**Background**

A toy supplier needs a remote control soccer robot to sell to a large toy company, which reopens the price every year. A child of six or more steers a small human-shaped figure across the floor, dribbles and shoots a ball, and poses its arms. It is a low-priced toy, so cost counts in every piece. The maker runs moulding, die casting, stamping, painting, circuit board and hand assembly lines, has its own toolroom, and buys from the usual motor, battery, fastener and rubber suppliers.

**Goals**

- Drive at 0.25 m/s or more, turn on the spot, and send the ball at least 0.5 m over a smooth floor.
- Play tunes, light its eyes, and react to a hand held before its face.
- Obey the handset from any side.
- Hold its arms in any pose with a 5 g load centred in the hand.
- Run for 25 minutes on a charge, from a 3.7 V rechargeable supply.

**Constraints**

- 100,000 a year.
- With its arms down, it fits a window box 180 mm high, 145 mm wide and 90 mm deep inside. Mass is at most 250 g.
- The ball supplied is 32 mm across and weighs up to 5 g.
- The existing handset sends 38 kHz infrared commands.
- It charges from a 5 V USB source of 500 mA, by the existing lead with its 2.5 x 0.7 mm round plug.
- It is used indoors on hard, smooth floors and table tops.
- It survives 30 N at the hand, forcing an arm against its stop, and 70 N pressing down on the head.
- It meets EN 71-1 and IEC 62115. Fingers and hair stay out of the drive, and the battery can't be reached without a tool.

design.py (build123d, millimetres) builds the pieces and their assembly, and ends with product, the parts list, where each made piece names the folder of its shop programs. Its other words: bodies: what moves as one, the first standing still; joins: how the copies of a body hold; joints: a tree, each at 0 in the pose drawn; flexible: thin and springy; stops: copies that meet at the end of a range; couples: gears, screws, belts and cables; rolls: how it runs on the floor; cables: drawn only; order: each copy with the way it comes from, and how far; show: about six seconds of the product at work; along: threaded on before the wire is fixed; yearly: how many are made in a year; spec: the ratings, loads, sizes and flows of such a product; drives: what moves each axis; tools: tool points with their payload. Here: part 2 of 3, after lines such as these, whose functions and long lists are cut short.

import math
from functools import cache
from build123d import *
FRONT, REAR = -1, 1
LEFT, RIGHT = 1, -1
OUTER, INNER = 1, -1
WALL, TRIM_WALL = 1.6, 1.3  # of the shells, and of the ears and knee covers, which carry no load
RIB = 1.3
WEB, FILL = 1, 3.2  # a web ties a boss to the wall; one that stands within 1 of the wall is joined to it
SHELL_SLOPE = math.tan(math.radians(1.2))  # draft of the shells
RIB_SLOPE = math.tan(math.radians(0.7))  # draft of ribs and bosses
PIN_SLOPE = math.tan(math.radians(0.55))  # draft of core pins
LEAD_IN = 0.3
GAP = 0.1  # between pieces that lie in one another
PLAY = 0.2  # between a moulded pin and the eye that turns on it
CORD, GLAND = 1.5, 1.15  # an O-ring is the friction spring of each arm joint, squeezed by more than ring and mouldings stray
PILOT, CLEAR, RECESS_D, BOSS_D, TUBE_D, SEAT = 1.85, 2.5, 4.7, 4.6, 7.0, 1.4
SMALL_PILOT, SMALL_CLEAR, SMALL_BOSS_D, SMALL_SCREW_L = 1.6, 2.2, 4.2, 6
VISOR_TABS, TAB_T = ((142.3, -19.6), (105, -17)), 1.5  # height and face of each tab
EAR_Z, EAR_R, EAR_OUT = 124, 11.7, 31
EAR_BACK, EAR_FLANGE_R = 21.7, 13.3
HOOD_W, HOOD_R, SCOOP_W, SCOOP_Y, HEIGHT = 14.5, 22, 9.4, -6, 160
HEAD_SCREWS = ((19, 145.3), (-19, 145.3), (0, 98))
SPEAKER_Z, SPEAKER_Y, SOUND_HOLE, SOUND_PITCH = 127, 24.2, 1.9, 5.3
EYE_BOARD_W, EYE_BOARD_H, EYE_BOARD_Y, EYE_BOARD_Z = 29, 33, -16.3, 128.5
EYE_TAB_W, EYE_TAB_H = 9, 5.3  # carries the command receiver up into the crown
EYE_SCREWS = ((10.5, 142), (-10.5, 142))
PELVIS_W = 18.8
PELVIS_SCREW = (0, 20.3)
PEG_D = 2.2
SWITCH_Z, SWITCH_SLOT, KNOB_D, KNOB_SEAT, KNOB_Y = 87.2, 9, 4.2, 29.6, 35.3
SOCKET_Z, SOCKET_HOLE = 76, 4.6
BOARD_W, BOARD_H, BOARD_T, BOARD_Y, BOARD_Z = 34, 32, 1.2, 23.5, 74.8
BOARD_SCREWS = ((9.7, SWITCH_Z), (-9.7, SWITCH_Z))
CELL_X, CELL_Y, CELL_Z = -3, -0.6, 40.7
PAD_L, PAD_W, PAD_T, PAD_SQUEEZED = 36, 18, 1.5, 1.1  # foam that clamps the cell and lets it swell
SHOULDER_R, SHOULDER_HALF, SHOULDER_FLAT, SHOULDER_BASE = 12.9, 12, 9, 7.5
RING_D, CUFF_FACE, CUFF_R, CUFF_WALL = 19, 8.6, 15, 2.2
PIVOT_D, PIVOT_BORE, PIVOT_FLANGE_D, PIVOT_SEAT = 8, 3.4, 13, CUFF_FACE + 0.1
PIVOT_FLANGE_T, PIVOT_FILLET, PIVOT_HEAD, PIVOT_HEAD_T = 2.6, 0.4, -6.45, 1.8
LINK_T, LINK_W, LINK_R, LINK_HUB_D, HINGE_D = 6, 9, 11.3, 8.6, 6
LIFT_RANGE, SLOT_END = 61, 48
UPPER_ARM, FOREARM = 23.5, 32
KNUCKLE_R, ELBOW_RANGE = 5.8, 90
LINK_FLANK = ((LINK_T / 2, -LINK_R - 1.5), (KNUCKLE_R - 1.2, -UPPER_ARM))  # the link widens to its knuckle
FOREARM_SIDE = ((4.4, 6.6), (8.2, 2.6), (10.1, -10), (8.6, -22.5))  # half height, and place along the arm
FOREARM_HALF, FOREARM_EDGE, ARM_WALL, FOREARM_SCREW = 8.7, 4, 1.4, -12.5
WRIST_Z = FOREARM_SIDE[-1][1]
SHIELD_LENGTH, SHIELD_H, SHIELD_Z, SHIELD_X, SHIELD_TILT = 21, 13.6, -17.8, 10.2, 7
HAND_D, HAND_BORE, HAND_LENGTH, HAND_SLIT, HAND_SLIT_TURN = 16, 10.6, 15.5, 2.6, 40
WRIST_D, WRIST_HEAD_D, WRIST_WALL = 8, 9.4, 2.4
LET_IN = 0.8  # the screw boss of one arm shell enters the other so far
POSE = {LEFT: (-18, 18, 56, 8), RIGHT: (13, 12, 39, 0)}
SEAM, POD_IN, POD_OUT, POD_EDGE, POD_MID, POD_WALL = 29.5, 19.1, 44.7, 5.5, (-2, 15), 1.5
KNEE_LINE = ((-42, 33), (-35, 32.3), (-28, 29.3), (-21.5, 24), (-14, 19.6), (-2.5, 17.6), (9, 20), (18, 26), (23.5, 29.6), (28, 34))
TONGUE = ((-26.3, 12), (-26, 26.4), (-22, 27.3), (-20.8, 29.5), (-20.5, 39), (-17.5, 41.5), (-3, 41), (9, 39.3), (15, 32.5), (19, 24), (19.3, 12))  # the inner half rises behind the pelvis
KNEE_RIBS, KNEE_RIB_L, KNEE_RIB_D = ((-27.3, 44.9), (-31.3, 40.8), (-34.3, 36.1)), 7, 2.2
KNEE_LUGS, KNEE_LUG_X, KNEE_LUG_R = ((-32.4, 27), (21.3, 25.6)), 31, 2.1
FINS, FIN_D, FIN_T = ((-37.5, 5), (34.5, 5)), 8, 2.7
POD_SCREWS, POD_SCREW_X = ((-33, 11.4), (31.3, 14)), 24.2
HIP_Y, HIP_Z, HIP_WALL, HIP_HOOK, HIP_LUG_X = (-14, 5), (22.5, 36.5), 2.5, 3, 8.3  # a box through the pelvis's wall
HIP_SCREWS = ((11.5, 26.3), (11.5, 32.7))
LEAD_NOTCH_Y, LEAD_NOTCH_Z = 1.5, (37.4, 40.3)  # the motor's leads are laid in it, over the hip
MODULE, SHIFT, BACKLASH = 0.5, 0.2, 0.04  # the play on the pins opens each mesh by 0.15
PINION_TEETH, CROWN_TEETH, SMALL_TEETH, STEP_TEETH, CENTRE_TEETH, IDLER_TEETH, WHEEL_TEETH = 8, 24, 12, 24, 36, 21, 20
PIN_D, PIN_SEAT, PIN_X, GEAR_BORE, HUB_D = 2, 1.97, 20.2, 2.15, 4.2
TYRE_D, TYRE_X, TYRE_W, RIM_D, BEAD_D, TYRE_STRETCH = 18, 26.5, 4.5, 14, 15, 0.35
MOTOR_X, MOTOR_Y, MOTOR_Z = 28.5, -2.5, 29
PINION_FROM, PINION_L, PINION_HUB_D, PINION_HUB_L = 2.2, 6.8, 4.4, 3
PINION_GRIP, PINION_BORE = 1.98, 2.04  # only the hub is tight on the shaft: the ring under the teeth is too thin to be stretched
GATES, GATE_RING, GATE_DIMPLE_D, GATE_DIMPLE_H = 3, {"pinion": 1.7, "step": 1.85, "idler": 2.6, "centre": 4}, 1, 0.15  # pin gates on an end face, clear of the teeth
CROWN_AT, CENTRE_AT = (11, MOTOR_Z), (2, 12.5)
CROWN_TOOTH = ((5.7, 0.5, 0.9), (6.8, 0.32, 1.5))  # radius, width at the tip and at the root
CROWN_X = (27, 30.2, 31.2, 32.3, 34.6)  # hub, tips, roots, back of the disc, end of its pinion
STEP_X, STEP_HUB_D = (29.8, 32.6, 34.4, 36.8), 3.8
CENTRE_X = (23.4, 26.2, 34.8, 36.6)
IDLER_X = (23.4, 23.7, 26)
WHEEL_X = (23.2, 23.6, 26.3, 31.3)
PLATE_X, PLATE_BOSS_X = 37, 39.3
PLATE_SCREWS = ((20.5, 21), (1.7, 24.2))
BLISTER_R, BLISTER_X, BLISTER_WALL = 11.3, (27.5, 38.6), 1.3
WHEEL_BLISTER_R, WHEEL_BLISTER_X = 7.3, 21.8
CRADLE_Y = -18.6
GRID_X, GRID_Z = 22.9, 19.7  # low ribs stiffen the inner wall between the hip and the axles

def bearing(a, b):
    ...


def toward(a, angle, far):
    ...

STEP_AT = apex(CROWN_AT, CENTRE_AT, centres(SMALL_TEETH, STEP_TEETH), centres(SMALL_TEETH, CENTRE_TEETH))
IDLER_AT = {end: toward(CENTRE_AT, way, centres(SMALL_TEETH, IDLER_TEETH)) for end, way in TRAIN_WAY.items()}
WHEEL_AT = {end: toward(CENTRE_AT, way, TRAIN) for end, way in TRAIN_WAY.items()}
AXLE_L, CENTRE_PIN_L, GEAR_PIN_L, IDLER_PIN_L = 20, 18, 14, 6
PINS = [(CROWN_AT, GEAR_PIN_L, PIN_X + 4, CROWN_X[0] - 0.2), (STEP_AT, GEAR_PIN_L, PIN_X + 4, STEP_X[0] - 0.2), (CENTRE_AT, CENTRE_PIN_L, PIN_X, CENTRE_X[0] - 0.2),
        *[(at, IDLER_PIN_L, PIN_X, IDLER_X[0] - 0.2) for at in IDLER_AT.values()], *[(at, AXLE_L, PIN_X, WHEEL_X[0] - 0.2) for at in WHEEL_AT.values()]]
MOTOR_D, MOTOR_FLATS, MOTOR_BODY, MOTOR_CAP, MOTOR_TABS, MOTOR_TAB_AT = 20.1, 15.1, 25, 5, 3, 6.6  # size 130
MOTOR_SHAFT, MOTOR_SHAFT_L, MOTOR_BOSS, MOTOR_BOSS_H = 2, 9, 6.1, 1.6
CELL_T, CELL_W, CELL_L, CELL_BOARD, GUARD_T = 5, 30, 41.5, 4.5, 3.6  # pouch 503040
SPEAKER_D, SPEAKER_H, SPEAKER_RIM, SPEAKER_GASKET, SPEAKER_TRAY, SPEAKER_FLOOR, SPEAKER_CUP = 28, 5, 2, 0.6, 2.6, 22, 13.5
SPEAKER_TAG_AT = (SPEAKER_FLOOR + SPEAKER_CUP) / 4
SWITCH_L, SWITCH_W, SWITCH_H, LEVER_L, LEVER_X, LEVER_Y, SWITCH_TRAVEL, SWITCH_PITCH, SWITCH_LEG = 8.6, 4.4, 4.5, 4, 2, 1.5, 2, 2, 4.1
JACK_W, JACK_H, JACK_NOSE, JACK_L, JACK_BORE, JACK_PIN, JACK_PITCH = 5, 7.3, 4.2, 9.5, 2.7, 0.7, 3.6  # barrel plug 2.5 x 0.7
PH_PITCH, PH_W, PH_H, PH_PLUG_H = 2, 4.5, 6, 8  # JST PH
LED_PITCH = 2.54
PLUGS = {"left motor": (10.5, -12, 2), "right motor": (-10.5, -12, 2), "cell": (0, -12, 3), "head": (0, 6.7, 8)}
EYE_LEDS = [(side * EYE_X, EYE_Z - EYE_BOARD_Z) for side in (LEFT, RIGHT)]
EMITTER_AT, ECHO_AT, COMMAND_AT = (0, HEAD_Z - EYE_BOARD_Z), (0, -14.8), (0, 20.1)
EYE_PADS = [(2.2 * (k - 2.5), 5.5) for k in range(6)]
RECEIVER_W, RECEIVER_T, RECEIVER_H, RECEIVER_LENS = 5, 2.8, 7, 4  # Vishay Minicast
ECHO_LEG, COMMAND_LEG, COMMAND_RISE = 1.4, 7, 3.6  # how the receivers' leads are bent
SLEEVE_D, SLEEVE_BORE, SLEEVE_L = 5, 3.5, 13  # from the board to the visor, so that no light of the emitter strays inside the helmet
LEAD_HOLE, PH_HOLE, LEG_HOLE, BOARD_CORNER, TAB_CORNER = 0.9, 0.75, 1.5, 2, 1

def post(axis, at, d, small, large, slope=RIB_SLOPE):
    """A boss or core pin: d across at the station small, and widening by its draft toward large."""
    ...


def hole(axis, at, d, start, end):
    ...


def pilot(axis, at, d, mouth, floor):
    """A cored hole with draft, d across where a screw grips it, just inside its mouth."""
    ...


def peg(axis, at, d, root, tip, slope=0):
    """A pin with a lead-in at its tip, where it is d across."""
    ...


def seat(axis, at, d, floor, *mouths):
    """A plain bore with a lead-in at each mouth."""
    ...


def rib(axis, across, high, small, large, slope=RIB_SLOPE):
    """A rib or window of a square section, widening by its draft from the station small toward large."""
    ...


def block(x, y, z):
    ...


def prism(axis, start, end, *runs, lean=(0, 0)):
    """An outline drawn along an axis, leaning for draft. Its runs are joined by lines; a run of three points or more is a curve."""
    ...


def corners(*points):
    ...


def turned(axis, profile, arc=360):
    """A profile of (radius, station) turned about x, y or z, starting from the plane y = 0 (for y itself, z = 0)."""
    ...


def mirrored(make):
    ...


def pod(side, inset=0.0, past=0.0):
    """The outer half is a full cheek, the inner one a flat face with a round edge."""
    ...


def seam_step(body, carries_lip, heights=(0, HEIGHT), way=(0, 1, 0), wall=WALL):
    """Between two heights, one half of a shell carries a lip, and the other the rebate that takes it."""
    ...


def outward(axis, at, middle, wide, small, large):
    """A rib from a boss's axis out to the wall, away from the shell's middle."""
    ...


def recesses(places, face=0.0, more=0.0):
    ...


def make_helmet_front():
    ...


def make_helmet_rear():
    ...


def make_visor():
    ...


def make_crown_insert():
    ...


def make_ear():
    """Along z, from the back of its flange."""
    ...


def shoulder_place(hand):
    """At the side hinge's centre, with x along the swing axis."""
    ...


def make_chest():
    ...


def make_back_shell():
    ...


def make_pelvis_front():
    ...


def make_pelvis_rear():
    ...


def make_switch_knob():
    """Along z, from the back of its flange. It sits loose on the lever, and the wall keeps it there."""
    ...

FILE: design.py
# ---- Arms. In each piece's own frame x is outward, -y forward, and the arm hangs down z ----

def shoulder_body(side, inset=0.0, past=0.0):
    """A barrel about the side hinge, drawn out straight to its base on the torso."""
    r, half, base = SHOULDER_R - inset, SHOULDER_HALF - inset, SHOULDER_BASE - inset
    with BuildSketch(mode=Mode.PRIVATE) as profile:
        crest, brow = (r - 5.5 * SHELL_SLOPE, side * (5.5 - 0.3 * inset)), (SHOULDER_FLAT - 0.55 * inset, side * half)
        Polygon((0, side * half), (0, -side * past), (r + past * SHELL_SLOPE, -side * past), crest, brow, align=None)
        for corner, radius in ((crest, 13), (brow, 4)):
            fillet(profile.vertices().sort_by_distance((*corner, 0))[0], radius - inset)
    with BuildPart(mode=Mode.PRIVATE) as body:
        upright = profile.sketch.face().rotate(Axis.Y, 90)
        add(Solid.revolve(upright, -180, Axis.Y))
        add([Solid.extrude(face, (-base - 1, 0, 0)) for face in (upright, upright.rotate(Axis.Y, 180))])
        add(prism("z", -20, 20, *corners((-base - 5 * SHELL_SLOPE, -side * 5), (-base + 20 * SHELL_SLOPE, side * 20), (-20, side * 20), (-20, -side * 5))), mode=Mode.SUBTRACT)
    return body.part


def pivot_neck(start, end, more=0.0):
    """A square that stands on its corner."""
    tip = (PIVOT_D / 2 + 0.1 + more) * math.sqrt(2)
    return prism("x", start, end, *corners((tip, 0), (0, tip), (-tip, 0), (0, -tip)))


def shoulder_notches(side):
    """The link's slot, and the seats of the pivot's square and head."""
    end = toward((0, 0), SLOT_END, 25)
    slot = prism("y", -side * 2, side * (LINK_T / 2 + GAP), *corners((-LINK_W / 2, 0), (-LINK_W / 2, -20), (20, -20), end, (0, 0)))
    rim, inside = PIVOT_FLANGE_D / 2 + GAP, ARM_WALL + 0.5 - SHOULDER_BASE
    head = turned("x", [(0, PIVOT_HEAD - 0.25), (rim, PIVOT_HEAD + 0.1), (rim, inside), (0, inside)]).rotate(Axis.X, -90 * side)
    return [slot - hole("y", (0, 0), LINK_HUB_D + 0.4, -5, 5), pivot_neck(-25, inside, 0.04), head]


def shoulder_half(side):
    face = LINK_T / 2 + GLAND * (side == REAR)
    with BuildPart() as room:
        add(shoulder_body(side, ARM_WALL, 1))
        add(post("y", (0, 0), LINK_HUB_D - (1.2 if side == FRONT else 0.1), side * face, side * 14), mode=Mode.SUBTRACT)
        add(rib("y", (-0.5, 0.5), (-15, 15), side * (face + 1), side * 14), mode=Mode.SUBTRACT)  # ties the boss to the wall above and below
        stop = rib("y", (LINK_R - 2.6, SHOULDER_R + 3), (0.04, 4), 0, side * 14)  # the link's sector lands flat on it
        add(stop.rotate(Axis.Y, -(LIFT_RANGE + SLOT_END + 5)), mode=Mode.SUBTRACT)
    with BuildPart() as shell:
        add(shoulder_body(side))
        fillet([e for e in shell.faces().sort_by(Axis.X)[0].edges() if abs(e.center().Y) > 0.1], 1)
        add(turned("x", [(0, 1 - SHOULDER_BASE), (RING_D / 2, 1 - SHOULDER_BASE), (RING_D / 2, 0.25 - CUFF_FACE), (0, -CUFF_FACE - 0.2)], -180 * side))
        add(room.part, mode=Mode.SUBTRACT)
        add(shoulder_notches(side), mode=Mode.SUBTRACT)
        if side == FRONT:
            add(peg("y", (0, 0), HINGE_D - PLAY - GAP, -face - 1, face + GLAND + LET_IN, PIN_SLOPE))  # the screw draws the rear half down on its tip
            add(pilot("y", (0, 0), PILOT, face + GLAND + LET_IN, ARM_WALL + 2.2 - SHOULDER_HALF), mode=Mode.SUBTRACT)
        else:
            add([hole("y", (0, 0), HINGE_D - 1.5 * GAP, 0, face + LET_IN), hole("y", (0, 0), CLEAR, 0, 8), *recesses([(0, 0)], face + LET_IN)], mode=Mode.SUBTRACT)
    return shell.part


@cache
def make_left_shoulder_front():
    return shoulder_half(FRONT)


@cache
def make_left_shoulder_rear():
    return shoulder_half(REAR)


def make_right_shoulder_front():
    return mirrored(make_left_shoulder_front)


def make_right_shoulder_rear():
    return mirrored(make_left_shoulder_rear)


def make_shoulder_pivot():
    """A head and a square for the shoulder, a round neck and a flange for the torso."""
    head, flange, rim, neck = PIVOT_HEAD, -PIVOT_SEAT - CUFF_WALL - GLAND, PIVOT_FLANGE_D / 2, (PIVOT_D - PLAY) / 2
    top, foot = head + PIVOT_HEAD_T, flange - PIVOT_FLANGE_T
    with BuildPart() as pivot:
        add(turned("x", [(0, top), (rim, top - 0.2), (rim, head + 0.15), (neck, head), (neck, flange), (rim, flange - 0.1), (rim, foot + 0.2), (0, foot)]))
        fillet(pivot.edges().filter_by(GeomType.CIRCLE).sort_by(lambda edge: abs(edge.arc_center.X - flange))[0], PIVOT_FILLET)
        add(pivot_neck(-PIVOT_SEAT, head + 0.5))
        add(post("x", (0, 0), PIVOT_BORE, 0, foot - 1), mode=Mode.SUBTRACT)
    return pivot.part


def link_bore(axis, at, d, length):
    return seat(axis, at, d, -length / 2, length / 2, -length / 2)


def make_upper_arm():
    with BuildPart() as link:
        with BuildSketch(Plane.XZ):
            Circle(LINK_R)
            Polygon((0, 0), (0, -20), (20, -20), (20, 20), toward((0, 0), SLOT_END + 5, 25), align=None, mode=Mode.INTERSECT)
            Circle(LINK_HUB_D / 2)
            with Locations((0, -LINK_HUB_D / 2 - 2)):
                Trapezoid(LINK_W, 7, 86)
        extrude(amount=LINK_T / 2, both=True)
        with BuildSketch(Plane.YZ):
            Polygon((-LINK_T / 2, -9), *[(-y, z) for y, z in LINK_FLANK], *LINK_FLANK[::-1], (LINK_T / 2, -9), align=None)
            with Locations((0, -UPPER_ARM)):
                Circle(KNUCKLE_R)
        extrude(amount=LINK_W / 2, both=True)
        for side in (FRONT, REAR):  # the sector is cored from both faces
            with BuildSketch(Plane.XZ.offset(side * 1.2)):
                Circle(LINK_R - 1.4)
                Polygon((LINK_W / 2, -20), (20, -20), (20, 20), (15, 18), (LINK_W / 2, 3.7), align=None, mode=Mode.INTERSECT)
                Circle(LINK_HUB_D / 2 + 0.6, mode=Mode.SUBTRACT)
            extrude(amount=side * 6, mode=Mode.SUBTRACT)
        with BuildSketch(Plane.XZ.offset(-0.2)):  # the shank is a channel, open behind on the left arm and in front on the right
            with Locations((0, -12)):
                RectangleRounded(LINK_W - 4, 11.6, 0.8)
        extrude(amount=-6, taper=-1, mode=Mode.SUBTRACT)
        add([link_bore("y", (0, 0), HINGE_D, LINK_T), link_bore("x", (0, -UPPER_ARM), HINGE_D, LINK_W)], mode=Mode.SUBTRACT)
    return link.part


def forearm_body(side, inset=0.0, past=0.0):
    """Half a forearm, about the elbow. The outer half's wrist leans forward to carry the shield."""
    points = [*FOREARM_SIDE[:-1], (FOREARM_SIDE[-1][0] - 0.7 * (side == OUTER), WRIST_Z - 6 * (side == OUTER))]
    with BuildPart(mode=Mode.PRIVATE) as body:
        with BuildSketch(Plane((-side * past, 0, 0), (0, side, 0), (side, 0, 0))) as outline:
            Polygon(*points, *[(-y, z) for y, z in reversed(points)], align=None)
            fillet(outline.vertices(), 5)
            if inset:
                offset(amount=-inset)
        extrude(amount=FOREARM_HALF - inset + past, dir=(side, 0, 0), taper=1.5)
        fillet(body.faces().sort_by(Axis.X)[-1 if side == OUTER else 0].edges(), FOREARM_EDGE - inset)
        if side == OUTER:
            add(shield(inset))
            add(beyond_wrist(inset), mode=Mode.SUBTRACT)
    return body.part


def shield_place():
    return Pos(SHIELD_X, 0, SHIELD_Z) * Rot(0, -SHIELD_TILT, 0)


def shield(inset=0.0):
    with BuildPart(mode=Mode.PRIVATE) as plate:
        with BuildSketch(Plane.YZ.offset(-inset)) as outline:
            SlotOverall(SHIELD_LENGTH - 2 * inset, SHIELD_H - 2 * inset, rotation=90)
        extrude(amount=5 - inset, dir=(-1, 0, 0), taper=-SHIELD_TILT - 3)
        if not inset:
            fillet(plate.faces().sort_by(Axis.X)[-1].edges(), 1.1)
    return shield_place() * plate.part


def beyond_wrist(inset=0.0):
    """All that lies ahead of the wrist: up to the shield's underside, or for the room, right through."""
    lean = SHELL_SLOPE if inset else -2 * SHELL_SLOPE
    ahead = prism("y", -15, 15, *corners((-3, WRIST_Z + inset - 3 * lean), (17, WRIST_Z + inset + 17 * lean), (17, -40), (-3, -40)))
    return ahead if inset else ahead - shield_place() * block((-ARM_WALL - 0.3, 10), (-20, 20), (-30, 20))


def forearm_notches(side):
    """The elbow's slot, whose ends meet the link's flanks when it is straight and when it is bent, and the wrist's bore with a flat face at each end."""
    (top, far), (root, _) = LINK_FLANK
    rate = (root - top) / (UPPER_ARM + far)
    ends = [(-15, 15 * rate - root), (0, -root), (root, 0), (root - 15 * rate, 15), (-15, 15)]
    slot = prism("x", -side * 2, side * (LINK_W / 2 + GAP), *corners(*ends))
    faces = [hole("z", (0, 0), WRIST_D + 2 * PLAY, WRIST_Z, WRIST_Z - 1), hole("z", (0, 0), WRIST_HEAD_D + 2 * PLAY, WRIST_Z + WRIST_WALL, WRIST_Z + WRIST_WALL + 1)]
    return [slot, hole("z", (0, 0), HINGE_D, WRIST_Z - 20, WRIST_Z + 3), *faces]


def forearm_half(side):
    screw, face = (0, FOREARM_SCREW), LINK_W / 2 + GLAND * (side == INNER)
    with BuildPart() as room:
        add(forearm_body(side, ARM_WALL, 1))
        add(post("x", (0, 0), HINGE_D + 2.6, side * (face + GAP), side * 12), mode=Mode.SUBTRACT)
        add(post("x", screw, BOSS_D if side == OUTER else TUBE_D, 0, side * 14), mode=Mode.SUBTRACT)
        add(rib("x", (-12, 12), (FOREARM_SCREW - 0.5, FOREARM_SCREW + 0.5), side * 1.2, side * 14), mode=Mode.SUBTRACT)  # ties the boss to both walls
        add(rib("x", (-12, 12), (WRIST_Z - 1, WRIST_Z + WRIST_WALL), -side * 2, side * 14), mode=Mode.SUBTRACT)
        knuckle = post("x", (0, 0), 2 * (KNUCKLE_R + PLAY), side * (face + GAP), -side * 3)
        add(rib("x", (2, 12), (1.5, 7), -side * 2, side * 14) - knuckle, mode=Mode.SUBTRACT)  # backs the stop of the straight arm
    with BuildPart() as shell:
        add(forearm_body(side))
        if side == INNER:  # a land for the hand's collar, level with the outer half's face
            add(turned("z", [(0, WRIST_Z), (WRIST_D / 2 + GAP, WRIST_Z), (WRIST_D / 2 + GAP, WRIST_Z + 1), (0, WRIST_Z + 1)], 180).rotate(Axis.Z, 90))
        add(room.part, mode=Mode.SUBTRACT)
        add(forearm_notches(side), mode=Mode.SUBTRACT)
        add([peg("x", (0, 0), HINGE_D - PLAY, side * (face + 1), side * 1.3), hole("x", (0, 0), HINGE_D + 2.4, side * face, side * (face + 1))])
        add(post("x", (0, 0), HINGE_D - 2.4, side * (FOREARM_HALF - ARM_WALL), -side), mode=Mode.SUBTRACT)
        if side == OUTER:
            add(peg("x", screw, BOSS_D - GAP, 1, -LET_IN))
            add(pilot("x", screw, PILOT, -LET_IN, 7.6), mode=Mode.SUBTRACT)
        else:
            add([hole("x", screw, BOSS_D + GAP / 2, 1, -LET_IN), hole("x", screw, CLEAR, 1, -4), post("x", screw, RECESS_D, -LET_IN - SEAT, -12)], mode=Mode.SUBTRACT)
    return shell.part


@cache
def make_left_forearm_outer():
    return forearm_half(OUTER)


@cache
def make_left_forearm_inner():
    return forearm_half(INNER)


def make_right_forearm_outer():
    return mirrored(make_left_forearm_outer)


def make_right_forearm_inner():
    return mirrored(make_left_forearm_inner)


def make_hand():
    """A slit ring about y, with its peg up z."""
    half, outer, bore, wrist = HAND_LENGTH / 2, HAND_D / 2, HAND_BORE / 2, FOREARM + WRIST_Z
    with BuildPart() as hand:
        with BuildSketch() as profile:
            ring = [(bore + 0.15, half), (outer - 1.3, half), (outer - 1.2, half - 0.6), (outer - 0.15, half - 0.6)]
            Polygon((bore, 0), *[(r, -y) for r, y in ring], (outer, 0), *ring[::-1], align=None)
            fillet(profile.vertices().filter_by(lambda v: v.X > outer - 0.2 and abs(v.Y) > 1), 0.6)
        revolve(axis=Axis.Y)
        head, neck = wrist + WRIST_WALL + GLAND, (HINGE_D - PLAY) / 2  # the ring under the head draws the collar flat against the wrist
        add(turned("z", [(0, bore + 1), (WRIST_D / 2, bore + 1), (WRIST_D / 2, wrist), (neck, wrist), (neck, head),
                         (WRIST_HEAD_D / 2, head), (WRIST_HEAD_D / 2, head + 1.3), (0, head + 1.6)]).rotate(Axis.Z, 180))
        add([rib("y", (-HAND_SLIT / 2, HAND_SLIT / 2), (-outer - 1, 1 - bore), 0, side * HAND_LENGTH).rotate(Axis.Y, HAND_SLIT_TURN) for side in (FRONT, REAR)], mode=Mode.SUBTRACT)
    return hand.part


# ---- Pods ----

def wheel_wells(side):
    """A window in the sole for each tyre."""
    start, end = SEAM - side * 2, TYRE_X + TYRE_W / 2 + side * (TYRE_W / 2 + 0.7)
    return [rib("x", (y - TYRE_D / 2 + 0.2, y + TYRE_D / 2 - 0.2), (-10, 6.5), end, start) for y, _ in WHEEL_AT.values()]


def blisters(side, inset=0.0, past=0.0):
    """The guards under the centre gear and, in the inner half, under each wheel's gear."""
    places = [(CENTRE_AT, BLISTER_R, BLISTER_X[side == OUTER], 4), *[(at, WHEEL_BLISTER_R, WHEEL_BLISTER_X, 3) for at in WHEEL_AT.values() if side == INNER]]
    guards = []
    for at, r, end, under_pin in places:
        with BuildPart(mode=Mode.PRIVATE) as guard:
            add(post("x", at, 2 * (r - inset), end - side * inset, SEAM - side * past))
            if not inset:
                fillet(guard.faces().sort_by(Axis.X)[-1 if side == OUTER else 0].edges(), 1)
            add(block((10, 50), (-40, 40), (at[1] - under_pin, 40)), mode=Mode.SUBTRACT)
        guards.append(guard.part)
    return guards


def above_knee(side, lift=0.0):
    line = [(y, z + lift) for y, z in KNEE_LINE]
    return prism("x", SEAM - side * 2, SEAM + side * 30, line, [(line[-1][0], 70)], [(line[0][0], 70)], lean=(0, RIB_SLOPE))


def tongue(more=0.0):
    """Drawn inward from the seam, it grows by its draft."""
    with BuildPart(mode=Mode.PRIVATE) as body:
        with BuildSketch(Plane.YZ.offset(SEAM + 3)):
            Polygon(*TONGUE, align=None)
            if more:
                offset(amount=more, kind=Kind.INTERSECTION)
        extrude(amount=36, dir=(-1, 0, 0), taper=-0.7)
    return body.part


def pod_notches(side):
    if side == OUTER:
        return [above_knee(side), *wheel_wells(side)]
    return [above_knee(side) - tongue(), rib("x", (-LEAD_NOTCH_Y, LEAD_NOTCH_Y), (LEAD_NOTCH_Z[0], 45), POD_IN - 1, SEAM), *wheel_wells(side)]


def pod_half(side, fittings):
    fins = [post("x", at, FIN_D, SEAM + side * FIN_T / 2, SEAM, 0) for at in FINS]
    with BuildPart() as room:
        add([pod(side, POD_WALL, 2), *blisters(side, BLISTER_WALL, 1.5)])
    with BuildPart() as shell:
        add([pod(side), *blisters(side), *[fin.fillet(0.8, fin.faces().sort_by(Axis.X)[-1 if side == OUTER else 0].edges()) for fin in fins]])
        seam_step(lambda inset: pod(side, inset), side == INNER, (FINS[0][1] + FIN_D / 2, HEIGHT), (1, 0, 0), POD_WALL)
        add(room.part - fittings, mode=Mode.SUBTRACT)
        add([part for fitting in fittings for part in fitting.intersect(block((SEAM + side * 0.5, SEAM - side * 10), (-36, 33.8), (0, 40))) or []])
        add(pod_notches(side), mode=Mode.SUBTRACT)
    return shell.part


def motor_section(more, start, end):
    with BuildPart(mode=Mode.PRIVATE) as can:
        add(hole("y", (MOTOR_X, MOTOR_Z), MOTOR_D + 2 * more, start, end))
        add(block((MOTOR_X - MOTOR_FLATS / 2 - more, MOTOR_X + MOTOR_FLATS / 2 + more), (start, end), (0, 60)), mode=Mode.INTERSECT)
    return can.part


def hook_window():
    """The hip's hook is moulded through it."""
    return rib("x", (HIP_Y[1], HIP_Y[1] + HIP_HOOK + 0.2), (HIP_Z[0] - 0.2, HIP_Z[1] + 0.2), PELVIS_W - WALL - 0.15, POD_IN + POD_WALL + 0.5)


def hip():
    """A box through the pelvis's wall. Its front wall runs on as a gusseted lug for two screws, and its rear wall ends in a hook."""
    (front, rear), root, end = HIP_Y, POD_IN + 0.5, hook_window().bounding_box().min.X - HIP_WALL
    with BuildPart(mode=Mode.PRIVATE) as box:
        add(rib("x", (front, rear + HIP_HOOK), HIP_Z, HIP_LUG_X, root, PIN_SLOPE))
        add(rib("x", (front + HIP_WALL, rear - HIP_WALL), (HIP_Z[0] + RIB, HIP_Z[1] - RIB), root + 1, HIP_LUG_X - 1, PIN_SLOPE), mode=Mode.SUBTRACT)
        add(prism("z", 0, 60, *corners((0, front + HIP_WALL + 0.5), (HIP_LUG_X, front + HIP_WALL + 0.5), (end, front + 11), (end, 20), (0, 20))), mode=Mode.SUBTRACT)
        add([hole("y", at, CLEAR, front - 1, front + HIP_WALL + 1) for at in HIP_SCREWS], mode=Mode.SUBTRACT)
    pad = rib("x", (front + 2, -LEAD_NOTCH_Y - 1.5), (HIP_Z[1] + 1.6, HIP_Z[1] + 2.8), PELVIS_W - GAP / 2, root)  # the robot's weight presses it on the pelvis
    return [box.part, pad]


def pod_recesses(more=0.0):
    return [post("x", at, RECESS_D + 2 * more, POD_SCREW_X + more, POD_IN - 3) for at in POD_SCREWS]


@cache
def make_left_pod_inner():
    root, tail, nest = POD_IN - 1, MOTOR_Y - MOTOR_BODY - GAP, MOTOR_BOSS / 2 + 0.05
    y, z = PLATE_SCREWS[1]
    front = rib("x", (MOTOR_Y + 0.25, MOTOR_Y + 1.3), (MOTOR_Z - nest - 2.5, MOTOR_Z + nest + RIB), MOTOR_X + 2, root)
    cradle = rib("x", (CRADLE_Y, CRADLE_Y + 1.1), (MOTOR_Z - MOTOR_D / 2 - 0.6, MOTOR_Z + MOTOR_D / 2 + 0.6), MOTOR_X - 3.5, root)
    fittings = [front - [hole("y", (MOTOR_X, MOTOR_Z), 2 * nest, -5, 5), block((MOTOR_X, 40), (-5, 5), (MOTOR_Z - nest, MOTOR_Z + nest))],
                cradle - motor_section(0.03, -30, 0), rib("x", (tail - 1.2, tail - GAP), (MOTOR_Z - 9, MOTOR_Z - nest - 0.5), MOTOR_X - 2, root),
                *[post("x", at, TUBE_D, POD_SCREW_X + SEAT, root) for at in POD_SCREWS], outward("x", POD_SCREWS[0], POD_MID, WEB, POD_SCREW_X + SEAT, root),
                *[post("x", at, HUB_D, face, root) for at, *_, face in PINS], *[post("x", at, SMALL_BOSS_D - 0.2, PLATE_X, root) for at in PLATE_SCREWS],
                rib("x", (MOTOR_Y + 1, y), (z - 0.5, z + 0.5), PLATE_X, root), rib("x", (tail - 1, y), (GRID_Z - WEB / 2, GRID_Z + WEB / 2), GRID_X, root),
                *[rib("x", (at[0] - WEB / 2, at[0] + WEB / 2), (at[1] + PIN_D * 0.75, top), GRID_X - GAP, root) for at, top in ((WHEEL_AT[FRONT], GRID_Z), (CENTRE_AT, z))]]
    with BuildPart() as shell:
        add(pod_half(INNER, fittings))
        add(hip())
        add(hook_window(), mode=Mode.SUBTRACT)
        add([seat("x", at, PIN_SEAT, start, face) for at, _, start, face in PINS] + [pilot("x", at, SMALL_PILOT, PLATE_X, PLATE_X - 11) for at in PLATE_SCREWS], mode=Mode.SUBTRACT)
        add([hole("x", at, CLEAR, POD_SCREW_X - 1, SEAM) for at in POD_SCREWS] + pod_recesses(), mode=Mode.SUBTRACT)
    return shell.part


@cache
def make_left_pod_outer():
    root, lug = POD_OUT + 1, KNEE_LUG_X + WALL + 0.2
    fittings = [*[part for at, web in zip(POD_SCREWS, (WEB, FILL)) for part in (post("x", at, BOSS_D, POD_SCREW_X + SEAT, root), outward("x", at, POD_MID, web, SEAM + 1.3, root))],
                *[post("x", at, HUB_D, WHEEL_X[-1] + 0.4, root) for at in WHEEL_AT.values()], *[post("x", at, PEG_D + 0.6, lug, root) for at in KNEE_LUGS]]
    with BuildPart() as shell:
        add(pod_half(OUTER, fittings))
        add([peg("x", at, PEG_D - 0.2, lug + 1, SEAM + 0.5) for at in KNEE_LUGS])
        add([pilot("x", at, PILOT, POD_SCREW_X + SEAT, POD_SCREW_X + 13.5) for at in POD_SCREWS], mode=Mode.SUBTRACT)
        add([pilot("x", at, PIN_D + 0.16, WHEEL_X[-1] + 0.4, PIN_X + AXLE_L + 0.3) for at in WHEEL_AT.values()], mode=Mode.SUBTRACT)
    return shell.part


def knee_body(inset=0.0):
    return pod(INNER, inset) + pod(OUTER, inset)


def knee_rim(more=0.0):
    """All that lies above the cover's rim."""
    halves = [above_knee(side, GAP + more) & block((SEAM, SEAM + side * 30), (-50, 50), (0, 80)) for side in (INNER, OUTER)]
    return halves[0] + halves[1] - (tongue(GAP + more) & block((0, SEAM - 4), (-50, 50), (0, 80)))


@cache
def make_left_knee_cover():
    with BuildPart() as room:
        add(knee_body(TRIM_WALL))
    with BuildPart() as lugs:  # pegs in the outer half go through them
        add([rib("z", (KNEE_LUG_X, KNEE_LUG_X + WALL), (y - KNEE_LUG_R, y + KNEE_LUG_R), z - KNEE_LUG_R, 60) for y, z in KNEE_LUGS])
        add(pod(OUTER, POD_WALL / 2), mode=Mode.INTERSECT)
    with BuildPart() as bead:
        with BuildSketch(Plane.XY.offset(-2)):
            SlotOverall(KNEE_RIB_L, KNEE_RIB_D + 0.1)
        extrude(amount=2 + KNEE_RIB_D / 2, taper=1)
        fillet(bead.edges().group_by(Axis.Z)[-1], KNEE_RIB_D / 2 - 0.2)
    with BuildPart() as cover:
        add(knee_body())
        with Locations(*[(SEAM - 0.6, y, z) for y, z in KNEE_RIBS]):
            add(bead.part)
        add(knee_rim(), mode=Mode.INTERSECT)
        add(room.part, mode=Mode.SUBTRACT)
        add(lugs.part)
        add([hole("x", at, PEG_D - GAP, KNEE_LUG_X - 1, KNEE_LUG_X + WALL + 1) for at in KNEE_LUGS], mode=Mode.SUBTRACT)
    return cover.part


@cache
def make_left_gear_plate():
    """Holds the outer ends of three pins, and the motor down in its cradle."""
    pad = (MOTOR_Y - 7, MOTOR_Z)
    with BuildPart() as plate:
        with BuildSketch(Plane.YZ.offset(PLATE_X)) as outline:
            Polygon((-3, 9), (7, 9), (23, 18), (23, 23), (18, 24), (14, 32.5), (-13, 33), (-13, 24), (-3, 20), align=None)
            fillet(outline.vertices(), 2)
        extrude(amount=RIB, dir=(1, 0, 0))
        add([post("x", at, HUB_D + 0.4, PLATE_BOSS_X, PLATE_X + 0.5) for at, *_ in PINS[:3]])
        add([hole("x", CROWN_AT, HUB_D, CROWN_X[-1] + GAP / 2, PLATE_X + 0.5), hole("x", CENTRE_AT, HUB_D, CENTRE_X[-1] + 0.2, PLATE_X + 0.5)])
        add(block((MOTOR_X + MOTOR_FLATS / 2, PLATE_X + 0.5), (pad[0] - 1, pad[0] + 1), (pad[1] - 3, pad[1] + 3)))
        add([hole("x", at, PIN_D + GAP, SEAM, start + length + GAP) for at, length, start, _ in PINS[:3]], mode=Mode.SUBTRACT)
        add([hole("x", at, SMALL_CLEAR, SEAM, POD_OUT) for at in PLATE_SCREWS], mode=Mode.SUBTRACT)
    return plate.part


def make_right_pod_inner():
    return mirrored(make_left_pod_inner)


def make_right_pod_outer():
    return mirrored(make_left_pod_outer)


def make_right_knee_cover():
    return mirrored(make_left_knee_cover)


def make_right_gear_plate():
    return mirrored(make_left_gear_plate)

# ---- Gears and wheels, each along z from its inner end ----

def tip_radius(count, shift):
    return MODULE * (count / 2 + 1 + shift)


def teeth(count, shift, start, end):
    """A spur gear with 20 degree involute flanks, and a tooth on +x."""
    pressure = math.radians(20)
    base, root, tip = MODULE * count / 2 * math.cos(pressure), MODULE * (count / 2 - 1.25 + shift), tip_radius(count, shift) - 0.05 * (count < 10)

    def flank(radius, turn, way):
        roll = math.acos(min(base / radius, 1))
        half = (math.pi / 2 + 2 * shift * math.tan(pressure) - BACKLASH / MODULE) / count + math.tan(pressure) - pressure - math.tan(roll) + roll
        return Vector(radius * math.cos(turn + way * half), radius * math.sin(turn + way * half), start)

    low, edges = max(base, root), []
    for k in range(count):
        turn = 2 * math.pi * k / count
        for way in (-1, 1):
            edges.append(Edge.make_three_point_arc(*[flank(r, turn, way) for r in (low, (low + tip) / 2, tip)]))
            if low > root:
                edges.append(Edge.make_line(flank(root, turn, way), flank(low, turn, way)))
        edges += [Edge.make_line(flank(tip, turn, -1), flank(tip, turn, 1)), Edge.make_line(flank(root, turn, 1), flank(root, turn + 2 * math.pi / count, -1))]
    return Solid.extrude(Face(Wire(edges)), (0, 0, end - start))


def from_first(stations):
    return [x - stations[0] for x in stations]


def bore(length, d=GEAR_BORE):
    """A pin's bore, with a lead-in at each end."""
    return turned("z", [(0, -1), (d / 2 + 0.2, -1), (d / 2 + 0.2, 0), (d / 2, 0.2), (d / 2, length - 0.2), (d / 2 + 0.2, length), (d / 2 + 0.2, length + 1), (0, length + 1)])


def gate_places(gear):
    return [toward((0, 0), 360 * k / GATES, GATE_RING[gear]) for k in range(GATES)]


def gate_dimples(gear, face):
    """They keep the gates' scars below a face that runs."""
    return [hole("z", at, GATE_DIMPLE_D, face - GATE_DIMPLE_H, face + 1) for at in gate_places(gear)]


def make_motor_pinion():
    with BuildPart() as pinion:
        add([hole("z", (0, 0), PINION_HUB_D, 0, PINION_HUB_L), teeth(PINION_TEETH, SHIFT, PINION_HUB_L, PINION_L)])
        add([seat("z", (0, 0), PINION_GRIP, PINION_HUB_L, 0), hole("z", (0, 0), PINION_BORE, PINION_HUB_L - LEAD_IN, PINION_L + 1)], mode=Mode.SUBTRACT)
    return pinion.part


def make_crown_gear():
    _, tips, roots, back, end = from_first(CROWN_X)
    with BuildPart() as tooth:
        for radius, tip, root in CROWN_TOOTH:
            with BuildSketch(Plane.YZ.offset(radius)):
                Polygon((-tip / 2, tips), (tip / 2, tips), (root / 2, roots), (root / 2, roots + 0.3), (-root / 2, roots + 0.3), (-root / 2, roots), align=None)
        loft(ruled=True)
    with BuildPart() as gear:
        add([post("z", (0, 0), HUB_D, 0, back), hole("z", (0, 0), 2 * CROWN_TOOTH[1][0] + 0.1, roots, back), teeth(SMALL_TEETH, SHIFT, back - GAP, end)])
        with PolarLocations(0, CROWN_TEETH, 180 / CROWN_TEETH):
            add(tooth.part)
        add(bore(end), mode=Mode.SUBTRACT)
    return gear.part


def make_step_gear():
    _, hub, face, end = from_first(STEP_X)
    with BuildPart() as gear:
        add([hole("z", (0, 0), STEP_HUB_D, 0, face), teeth(STEP_TEETH, -SHIFT, hub, face), teeth(SMALL_TEETH, SHIFT, face - GAP, end)])
        add([bore(end), *gate_dimples("step", end)], mode=Mode.SUBTRACT)
    return gear.part


def make_centre_gear():
    _, collar, face, end = from_first(CENTRE_X)
    with BuildPart() as gear:
        add([teeth(SMALL_TEETH, SHIFT, 0, collar + GAP), post("z", (0, 0), 2 * tip_radius(SMALL_TEETH, SHIFT) + GAP, collar, face + GAP), teeth(CENTRE_TEETH, -SHIFT, face, end)])
        add([bore(end), *gate_dimples("centre", end)], mode=Mode.SUBTRACT)
    return gear.part


def make_idler_gear():
    _, face, end = from_first(IDLER_X)
    with BuildPart() as gear:
        add([hole("z", (0, 0), HUB_D, 0, end), teeth(IDLER_TEETH, -SHIFT, face, end)])
        add([bore(end), *gate_dimples("idler", end)], mode=Mode.SUBTRACT)
    return gear.part


def tyre_seat(start, end):
    """The rim's profile, with the bead that keeps the tyre on."""
    middle = TYRE_X + TYRE_W / 2 - WHEEL_X[0]
    return [(RIM_D / 2, start), (RIM_D / 2, middle - 1), (BEAD_D / 2, middle - 0.4), (BEAD_D / 2, middle + 0.4), (RIM_D / 2, middle + 1), (RIM_D / 2, end)]


def make_wheel():
    _, face, rim, end = from_first(WHEEL_X)
    web = rim + RIB
    with BuildPart() as wheel:
        add([hole("z", (0, 0), HUB_D, 0, rim), teeth(WHEEL_TEETH, SHIFT, face, rim + GAP)])
        add(turned("z", [(0, rim), *tyre_seat(rim, end - 0.2), (RIM_D / 2 - 1.2, end - 0.2), (RIM_D / 2 - 1.4, web), (HUB_D / 2 + 0.2, web), (HUB_D / 2, end), (0, end)]))
        add(bore(end), mode=Mode.SUBTRACT)
    return wheel.part


def make_tyre():
    start = TYRE_X - WHEEL_X[0]
    with BuildPart() as tyre:
        with BuildSketch(Plane.XZ) as profile:
            Polygon(*[(r - TYRE_STRETCH / 2, z) for r, z in tyre_seat(start, start + TYRE_W)][::-1], (TYRE_D / 2, start), (TYRE_D / 2, start + TYRE_W), align=None)
            fillet(profile.vertices().group_by(Axis.X)[-1], 0.9)
        revolve(axis=Axis.Z)
    return tyre.part


# Boards: bare, with the underside on z = 0

def in_a_row(at, count, pitch):
    return [(at[0] + (k - (count - 1) / 2) * pitch, at[1]) for k in range(count)]


def bare_board(wide, high, holes, tab=None):
    with BuildPart() as board:
        with BuildSketch() as outline:
            RectangleRounded(wide, high, BOARD_CORNER)
            if tab:
                with Locations((0, high / 2)):
                    Rectangle(tab[0], 2 * tab[1])
                fillet(outline.vertices().filter_by(lambda v: abs(v.X) < tab[0]), TAB_CORNER)
            for d, places in holes:
                with Locations(places):
                    Circle(d / 2, mode=Mode.SUBTRACT)
        extrude(amount=BOARD_T)
    return board.part


def make_main_board():
    switch, socket = (0, SWITCH_Z - BOARD_Z), (0, SOCKET_Z - BOARD_Z)
    return bare_board(BOARD_W, BOARD_H, [(SMALL_CLEAR, [(x, z - BOARD_Z) for x, z in BOARD_SCREWS]), (LEG_HOLE, in_a_row(switch, 2, 2 * SWITCH_LEG)),
                                         (LEAD_HOLE, in_a_row(switch, 3, SWITCH_PITCH) + in_a_row(socket, 2, JACK_PITCH)),
                                         (PH_HOLE, [at for x, y, count in PLUGS.values() for at in in_a_row((x, y), count, PH_PITCH)])])


def make_eye_board():
    lamps = [at for lamp in (*EYE_LEDS, EMITTER_AT) for at in in_a_row(lamp, 2, LED_PITCH)]
    receivers = [at for row in (ECHO_AT, COMMAND_AT) for at in in_a_row(row, 3, LED_PITCH)]
    holes = [(SMALL_CLEAR, [(x, z - EYE_BOARD_Z) for x, z in EYE_SCREWS]), (LEAD_HOLE, lamps + receivers + EYE_PADS)]
    return bare_board(EYE_BOARD_W, EYE_BOARD_H, holes, (EYE_TAB_W, EYE_TAB_H))


# ---- Bought parts ----

def tapping_screw(d, length, head, high):
    with BuildPart() as screw:
        add(turned("z", [(0, -length), (0.1 * d, -length), (d / 2, 0.8 * d - length), (d / 2, 0), (head / 2, 0), (head / 2, 0.57 * high), (head / 3, high), (0, high)]))
        with Locations((0, 0, high)):  # cross recess
            Box(d, 0.25 * d, high, mode=Mode.SUBTRACT)
            Box(0.25 * d, d, high, mode=Mode.SUBTRACT)
    return screw.part


def make_shell_screw():
    return tapping_screw(2.3, 8, 4.4, 1.9)


def make_waist_screw():
    return tapping_screw(2.3, 12, 4.4, 1.9)


def make_small_screw():
    return tapping_screw(2, SMALL_SCREW_L, 3.8, 1.65)


def make_o_ring(inside):
    with BuildPart() as ring:
        Torus((inside + CORD) / 2, CORD / 2)
    return ring.part


def make_pin(length):
    # The knurl on its first 2.5 mm, 2.2 over the crests, is drawn plain
    with BuildPart() as pin:
        Cylinder(PIN_D / 2, length, align=(Align.CENTER, Align.CENTER, Align.MIN))
        chamfer(pin.edges().filter_by(GeomType.CIRCLE), 0.2)
    return pin.part


def make_motor():
    with BuildPart() as motor:
        for less, top, length in ((0, 0, MOTOR_BODY - MOTOR_CAP), (1, MOTOR_CAP - MOTOR_BODY, MOTOR_CAP)):  # can and end cap
            with BuildSketch(Plane.XY.offset(top)):
                Circle((MOTOR_D - less) / 2)
                Rectangle(MOTOR_D + 1, MOTOR_FLATS - less, mode=Mode.INTERSECT)
            extrude(amount=-length)
        fillet(motor.faces().sort_by(Axis.Z)[-1].edges(), 0.9)
        add(hole("z", (0, 0), MOTOR_BOSS, MOTOR_BOSS_H, -MOTOR_BODY - MOTOR_TABS / 2))
        add([block((x - 0.2, x + 0.2), (-1, 1), (-MOTOR_BODY, -MOTOR_BODY - MOTOR_TABS)) for x in (-MOTOR_TAB_AT, MOTOR_TAB_AT)])
        add(hole("z", (0, 0), MOTOR_SHAFT + 0.04, -2.6, 2.6), mode=Mode.SUBTRACT)
    return motor.part


def make_motor_shaft():
    # The fine knurl under the pinion's hub, 2.08 over the crests, is drawn plain
    with BuildPart() as shaft:
        add(hole("z", (0, 0), MOTOR_SHAFT, -2.5, MOTOR_SHAFT_L))
        chamfer(shaft.edges().group_by(Axis.Z)[-1], 0.2)
    return shaft.part


def make_cell():
    with BuildPart() as cell:
        add(block((-CELL_L / 2, CELL_L / 2 - CELL_BOARD), (-CELL_W / 2, CELL_W / 2), (0, CELL_T)))
        fillet(cell.edges().filter_by(Axis.X), 1.5)
        fillet(cell.faces().sort_by(Axis.X)[0].edges(), 0.6)
    return cell.part


def make_cell_guard():
    with BuildPart() as guard:
        with Locations(((CELL_L - CELL_BOARD) / 2, 0, CELL_T / 2)):
            Box(CELL_BOARD, CELL_W - 1.5, GUARD_T)
        fillet(guard.faces().sort_by(Axis.X)[-1].edges(), 0.5)
    return guard.part


def make_cell_pad():
    with BuildPart() as pad:
        Box(PAD_L, PAD_W, PAD_T, align=(Align.CENTER, Align.CENTER, Align.MIN))
    return pad.part


def make_speaker():
    rim, floor, top = SPEAKER_D / 2 - SPEAKER_RIM - 0.8, SPEAKER_FLOOR / 2, -SPEAKER_GASKET
    with BuildPart() as basket:
        add(turned("z", [(0, -SPEAKER_TRAY), (floor, -SPEAKER_TRAY), (rim, top), (SPEAKER_D / 2, top), (SPEAKER_D / 2, top - 0.5), (rim + 0.5, top - 0.5),
                         (floor + 0.4, -SPEAKER_TRAY - 0.5), (SPEAKER_CUP / 2, -SPEAKER_TRAY - 0.5), (SPEAKER_CUP / 2, -SPEAKER_H), (0, -SPEAKER_H)]))
        with PolarLocations((SPEAKER_CUP + SPEAKER_FLOOR) / 4, 6):
            Cylinder(1.1, 2 * SPEAKER_H, mode=Mode.SUBTRACT)
    return basket.part


def make_speaker_cone():
    rim, low = SPEAKER_D / 2 - SPEAKER_RIM, 0.6 - SPEAKER_TRAY
    section = [(rim, -SPEAKER_GASKET), (rim - 2.8, -SPEAKER_GASKET), (4.9, low), (2.4, low + 0.9), (0, low + 1.2)]
    with BuildPart() as cone:
        add(turned("z", section + [(r, z + 0.25) for r, z in reversed(section)]))
    return cone.part


def make_speaker_gasket():
    with BuildPart() as gasket:
        add(hole("z", (0, 0), SPEAKER_D, 0, -SPEAKER_GASKET))
        add(hole("z", (0, 0), SPEAKER_D - 2 * SPEAKER_RIM, 1, -1), mode=Mode.SUBTRACT)
    return gasket.part


def make_speaker_terminals():
    with BuildPart() as terminals:
        with Locations((0, -SPEAKER_TAG_AT, -SPEAKER_TRAY - 0.8)):
            Box(5.1, 3.6, 0.6)
    return terminals.part


def leads(count, pitch, long=BOARD_T + 1.2):
    """Pins that stand through a board."""
    return [block((x - 0.25, x + 0.25), (-0.25, 0.25), (0.5, -long)) for x, _ in in_a_row((0, 0), count, pitch)]


def make_switch():
    with BuildPart() as switch:
        with Locations((0, 0, SWITCH_H / 2)):
            Box(SWITCH_L - 0.4, SWITCH_W - 0.4, SWITCH_H)  # base
            with Locations((0, 0, 0.4)):
                Box(SWITCH_L, SWITCH_W, SWITCH_H - 0.8)  # steel frame folded round it
            with Locations((0, 0, SWITCH_H / 2)):
                Box(LEVER_X + SWITCH_TRAVEL + 0.2, LEVER_Y + 0.2, 2, mode=Mode.SUBTRACT)
        with Locations(*[(x, y, -1.2) for x, y in in_a_row((0, 0), 3, SWITCH_PITCH)]):
            Box(0.6, 0.4, 4)
        with Locations((-SWITCH_LEG, 0, -1), (SWITCH_LEG, 0, -1)):
            Box(0.3, 1.1, 4)
    return switch.part


def make_switch_lever():
    with BuildPart() as lever:
        with Locations((-SWITCH_TRAVEL / 2, 0, SWITCH_H - 0.95)):
            Box(LEVER_X, LEVER_Y, LEVER_L + 0.95, align=(Align.CENTER, Align.CENTER, Align.MIN))
    return lever.part


def make_charge_socket():
    with BuildPart() as socket:
        Box(JACK_W, JACK_W, JACK_H, align=(Align.CENTER, Align.CENTER, Align.MIN))
        add(hole("z", (0, 0), JACK_NOSE, 1, JACK_L))
        add(hole("z", (0, 0), JACK_BORE, 1, JACK_L), mode=Mode.SUBTRACT)
        add([hole("z", (0, 0), JACK_PIN, 0.5, JACK_L - 1.5), *leads(2, JACK_PITCH)])
    return socket.part


def plug_body(count, less):
    """A PH plug's housing, with the rib that keys it."""
    half = (count * PH_PITCH + 0.9) / 2 - less
    return [block((-half, half), (less - 1.8, 1.2 - less), (1.5, PH_PLUG_H)), block((less - 0.6, 0.6 - less), (0, 1.7), (1.5, PH_PLUG_H))]


def make_socket(count):
    with BuildPart() as socket:
        with Locations((0, -0.55, 0)):
            Box(count * PH_PITCH + 1.9, PH_W, PH_H, align=(Align.CENTER, Align.CENTER, Align.MIN))
        add(plug_body(count, 0.01), mode=Mode.SUBTRACT)
        add(leads(count, PH_PITCH))
    return socket.part


def make_plug(count):
    with BuildPart() as plug:
        add(plug_body(count, 0))
    return plug.part


def make_led():
    with BuildPart() as led:
        add([hole("z", (0, 0), 3.8, 0, 1), hole("z", (0, 0), 3, 0, 5.2)])
        fillet(led.edges().group_by(Axis.Z)[-1], 1.45)
        add(leads(2, LED_PITCH, 4))
    return led.part


def make_sleeve():
    with BuildPart() as sleeve:
        add(hole("z", (0, 0), SLEEVE_D, 0, SLEEVE_L))
        add(hole("z", (0, 0), SLEEVE_BORE, -1, SLEEVE_L + 1), mode=Mode.SUBTRACT)
    return sleeve.part


def receiver(*bends):
    """Its lens looks up z and its leads leave along -y: from -x to +x they are OUT, GND and VS. The bends are the (y, z) of their corners and their ends."""
    way = [(0.5, 0), *bends]
    with BuildPart() as body:
        add(block((-RECEIVER_W / 2, RECEIVER_W / 2), (0, RECEIVER_H), (-RECEIVER_T / 2, RECEIVER_T / 2)))
        with Locations((0, RECEIVER_H - RECEIVER_W / 2, RECEIVER_T / 2)):
            Sphere(RECEIVER_LENS / 2)
        for x, _ in in_a_row((0, 0), 3, LED_PITCH):
            add([block((x - 0.25, x + 0.25), *[(min(run) - 0.2, max(run) + 0.2) for run in zip(a, b)]) for a, b in zip(way, way[1:])])
    return body.part


def make_command_receiver():
    crank = -COMMAND_LEG / 3
    return receiver((crank, 0), (crank, -COMMAND_RISE), (-COMMAND_LEG - BOARD_T - 1, -COMMAND_RISE))


def make_echo_receiver():
    return receiver((-ECHO_LEG, 0), (-ECHO_LEG, -RECEIVER_T / 2 - BOARD_T - 1))


# ---- Places ----

SIDES = {LEFT: "left", RIGHT: "right"}
ENDS = {FRONT: "front", REAR: "rear"}


def facing(origin, z_dir, x_dir=None):
    return Location(Plane(origin, x_dir or ((0, 1, 0) if z_dir[0] else (1, 0, 0)), z_dir))


def on_pin(hand, at, x, turn=0.0):
    """On one of a pod's pins, with a tooth so many degrees up from +y."""
    return facing((hand * x, *at), (hand, 0, 0), (0, *toward((0, 0), turn, 1)))


def in_mesh(driver_at, driver_turn, driver_teeth, at, count):
    """The turn at which a gear's gap takes its driver's tooth."""
    line = bearing(driver_at, at)
    return line + 180 - (180 - (line - driver_turn) * driver_teeth) / count


STEP_TURN = in_mesh(CROWN_AT, 0, SMALL_TEETH, STEP_AT, STEP_TEETH)
CENTRE_TURN = in_mesh(STEP_AT, STEP_TURN, SMALL_TEETH, CENTRE_AT, CENTRE_TEETH)
IDLER_TURN = {end: in_mesh(CENTRE_AT, CENTRE_TURN, SMALL_TEETH, IDLER_AT[end], IDLER_TEETH) for end in ENDS}
WHEEL_TURN = {end: in_mesh(IDLER_AT[end], IDLER_TURN[end], IDLER_TEETH, WHEEL_AT[end], WHEEL_TEETH) for end in ENDS}


def arm_places(hand):
    """Shoulder, upper arm, forearm and hand."""
    swing, lift, elbow, wrist = POSE[hand]
    shoulder = shoulder_place(hand) * Rot(-swing, 0, 0)
    upper = shoulder * Rot(0, -hand * lift, 0)
    fore = upper * Pos(0, 0, -UPPER_ARM) * Rot(-elbow, 0, 0)
    return shoulder, upper, fore, fore * Pos(0, 0, -FOREARM) * Rot(0, 0, hand * wrist)


SHOULDER, UPPER, FORE, HAND = ({hand: arm_places(hand)[k] for hand in SIDES} for k in range(4))
ABOUT = {LEFT: Rot(0, 0, 0), RIGHT: Rot(0, 0, 180)}  # the right arm's shared pieces are turned round
BACKWARD, FORWARD = (0, 1, 0), (0, -1, 0)
MAIN_BOARD = facing((0, BOARD_Y, BOARD_Z), FORWARD)
EYE_BOARD = facing((0, EYE_BOARD_Y + BOARD_T, EYE_BOARD_Z), FORWARD)
SWITCH = facing((0, BOARD_Y, SWITCH_Z), BACKWARD, (-1, 0, 0))
SPEAKER = facing((0, SPEAKER_Y, SPEAKER_Z), BACKWARD, (-1, 0, 0))
CELL = facing((CELL_X, CELL_Y, CELL_Z), (1, 0, 0))
MOTORS = [facing((hand * MOTOR_X, MOTOR_Y, MOTOR_Z), BACKWARD, (0, 0, 1)) for hand in SIDES]
WHEELS = [on_pin(hand, WHEEL_AT[end], WHEEL_X[0], WHEEL_TURN[end]) for hand in SIDES for end in ENDS]
*MOTOR_PLUGS, CELL_PLUG, HEAD_PLUG = [MAIN_BOARD * Pos(x, y, BOARD_T) for x, y, _ in PLUGS.values()]
SHELL_SCREW_PLACES = [*[facing((x, SEAT, z), BACKWARD) for x, z in (*HEAD_SCREWS, PELVIS_SCREW)],
                      *[SHOULDER[hand] * facing((0, LINK_T / 2 + GLAND + LET_IN + SEAT, 0), BACKWARD) for hand in SIDES],
                      *[FORE[hand] * facing((-hand * (LET_IN + SEAT), 0, FOREARM_SCREW), (-hand, 0, 0)) for hand in SIDES],
                      *[facing((hand * POD_SCREW_X, *at), (-hand, 0, 0)) for hand in SIDES for at in POD_SCREWS],
                      *[facing((hand * x, HIP_Y[0] + HIP_WALL - PIN_SLOPE * (POD_IN - x), z), BACKWARD) for hand in SIDES for x, z in HIP_SCREWS]]
SMALL_SCREW_PLACES = [*[facing((0, y + TAB_T, z), BACKWARD) for z, y in VISOR_TABS], *[facing((x, EYE_BOARD_Y + BOARD_T, z), BACKWARD) for x, z in EYE_SCREWS],
                      *[facing((x, BOARD_Y - BOARD_T, z), FORWARD) for x, z in BOARD_SCREWS], *[on_pin(hand, at, PLATE_X + RIB) for hand in SIDES for at in PLATE_SCREWS]]
PIVOT_RINGS = [SHOULDER[hand] * facing((-hand * (PIVOT_SEAT + CUFF_WALL + GLAND / 2), 0, 0), (1, 0, 0)) for hand in SIDES]
HINGE_RINGS = [place for hand in SIDES for place in (SHOULDER[hand] * facing((0, (LINK_T + GLAND) / 2, 0), BACKWARD), FORE[hand] * facing((-hand * (LINK_W + GLAND) / 2, 0, 0), (1, 0, 0)),
                                                     FORE[hand] * Pos(0, 0, WRIST_Z + WRIST_WALL + GLAND / 2))]


def pin_places(length):
    return [on_pin(hand, at, start) for hand in SIDES for at, long, start, _ in PINS if long == length]


if __name__ == "__main__":
    ear, pivot, upper_arm, hand_piece = make_ear(), make_shoulder_pivot(), make_upper_arm(), make_hand()
    motor, motor_shaft, pinion, crown_gear, step_gear = make_motor(), make_motor_shaft(), make_motor_pinion(), make_crown_gear(), make_step_gear()
    centre_gear, idler_gear, wheel, tyre = make_centre_gear(), make_idler_gear(), make_wheel(), make_tyre()
    axle, centre_pin, gear_pin, idler_pin = make_pin(AXLE_L), make_pin(CENTRE_PIN_L), make_pin(GEAR_PIN_L), make_pin(IDLER_PIN_L)
    shell_screw, waist_screw, small_screw = make_shell_screw(), make_waist_screw(), make_small_screw()
    pivot_ring, hinge_ring = make_o_ring(PIVOT_D), make_o_ring(HINGE_D)
    socket, plug, eye_led = make_socket(2), make_plug(2), make_led()
    assembly = Compound(children=[
        Location() * make_pelvis_front(),  # Pelvis front-1
        Location() * make_pelvis_rear(),  # Pelvis rear-1
        Location() * make_chest(),  # Chest-1
        Location() * make_back_shell(),  # Back shell-1
        Location() * make_helmet_front(),  # Helmet front-1
        Location() * make_helmet_rear(),  # Helmet rear-1
        Location() * make_visor(),  # Visor-1
        Location() * make_crown_insert(),  # Crown insert-1
        *[facing((hand * EAR_BACK, 0, EAR_Z), (hand, 0, 0)) * ear for hand in SIDES],  # Ear
        *[SHOULDER[hand] * ABOUT[hand] * pivot for hand in SIDES],  # Shoulder pivot
        SHOULDER[LEFT] * make_left_shoulder_front(),  # Left shoulder front-1
        SHOULDER[LEFT] * make_left_shoulder_rear(),  # Left shoulder rear-1
        SHOULDER[RIGHT] * make_right_shoulder_front(),  # Right shoulder front-1
        SHOULDER[RIGHT] * make_right_shoulder_rear(),  # Right shoulder rear-1
        *[UPPER[hand] * ABOUT[hand] * upper_arm for hand in SIDES],  # Upper arm
        FORE[LEFT] * make_left_forearm_outer(),  # Left forearm outer-1
        FORE[LEFT] * make_left_forearm_inner(),  # Left forearm inner-1
        FORE[RIGHT] * make_right_forearm_outer(),  # Right forearm outer-1
        FORE[RIGHT] * make_right_forearm_inner(),  # Right forearm inner-1
        *[HAND[hand] * ABOUT[hand] * hand_piece for hand in SIDES],  # Hand
        *[place * pivot_ring for place in PIVOT_RINGS],  # Pivot friction ring
        *[place * hinge_ring for place in HINGE_RINGS],  # Hinge friction ring
        Location() * make_left_pod_inner(),  # Left pod inner-1
        Location() * make_left_pod_outer(),  # Left pod outer-1
        Location() * make_left_knee_cover(),  # Left knee cover-1
        Location() * make_left_gear_plate(),  # Left gear plate-1
        Location() * make_right_pod_inner(),  # Right pod inner-1
        Location() * make_right_pod_outer(),  # Right pod outer-1
        Location() * make_right_knee_cover(),  # Right knee cover-1
        Location() * make_right_gear_plate(),  # Right gear plate-1
        *[place * motor for place in MOTORS],  # Motor
        *[place * motor_shaft for place in MOTORS],  # Motor shaft
        *[facing((hand * MOTOR_X, MOTOR_Y + PINION_FROM, MOTOR_Z), BACKWARD, (hand, 0, 0)) * pinion for hand in SIDES],  # Motor pinion
        *[on_pin(hand, CROWN_AT, CROWN_X[0]) * crown_gear for hand in SIDES],  # Crown gear
        *[on_pin(hand, STEP_AT, STEP_X[0], STEP_TURN) * step_gear for hand in SIDES],  # Step gear
        *[on_pin(hand, CENTRE_AT, CENTRE_X[0], CENTRE_TURN) * centre_gear for hand in SIDES],  # Centre gear
        *[on_pin(hand, IDLER_AT[end], IDLER_X[0], IDLER_TURN[end]) * idler_gear for hand in SIDES for end in ENDS],  # Idler gear
        *[place * wheel for place in WHEELS],  # Wheel
        *[place * tyre for place in WHEELS],  # Tyre
        *[place * axle for place in pin_places(AXLE_L)],  # Axle pin
        *[place * centre_pin for place in pin_places(CENTRE_PIN_L)],  # Centre pin
        *[place * idler_pin for place in pin_places(IDLER_PIN_L)],  # Idler pin
        *[place * gear_pin for place in pin_places(GEAR_PIN_L)],  # Gear pin
        CELL * make_cell(),  # Cell-1
        CELL * make_cell_guard(),  # Cell protection board-1
        CELL * Pos(-CELL_BOARD / 2, 0, CELL_T) * make_cell_pad(),  # Foam tape-1
        MAIN_BOARD * make_main_board(),  # Main board-1
        SWITCH * make_switch(),  # Switch-1
        SWITCH * make_switch_lever(),  # Switch lever-1
        SWITCH * Pos(-SWITCH_TRAVEL / 2, 0, KNOB_SEAT - BOARD_Y) * make_switch_knob(),  # Switch knob-1
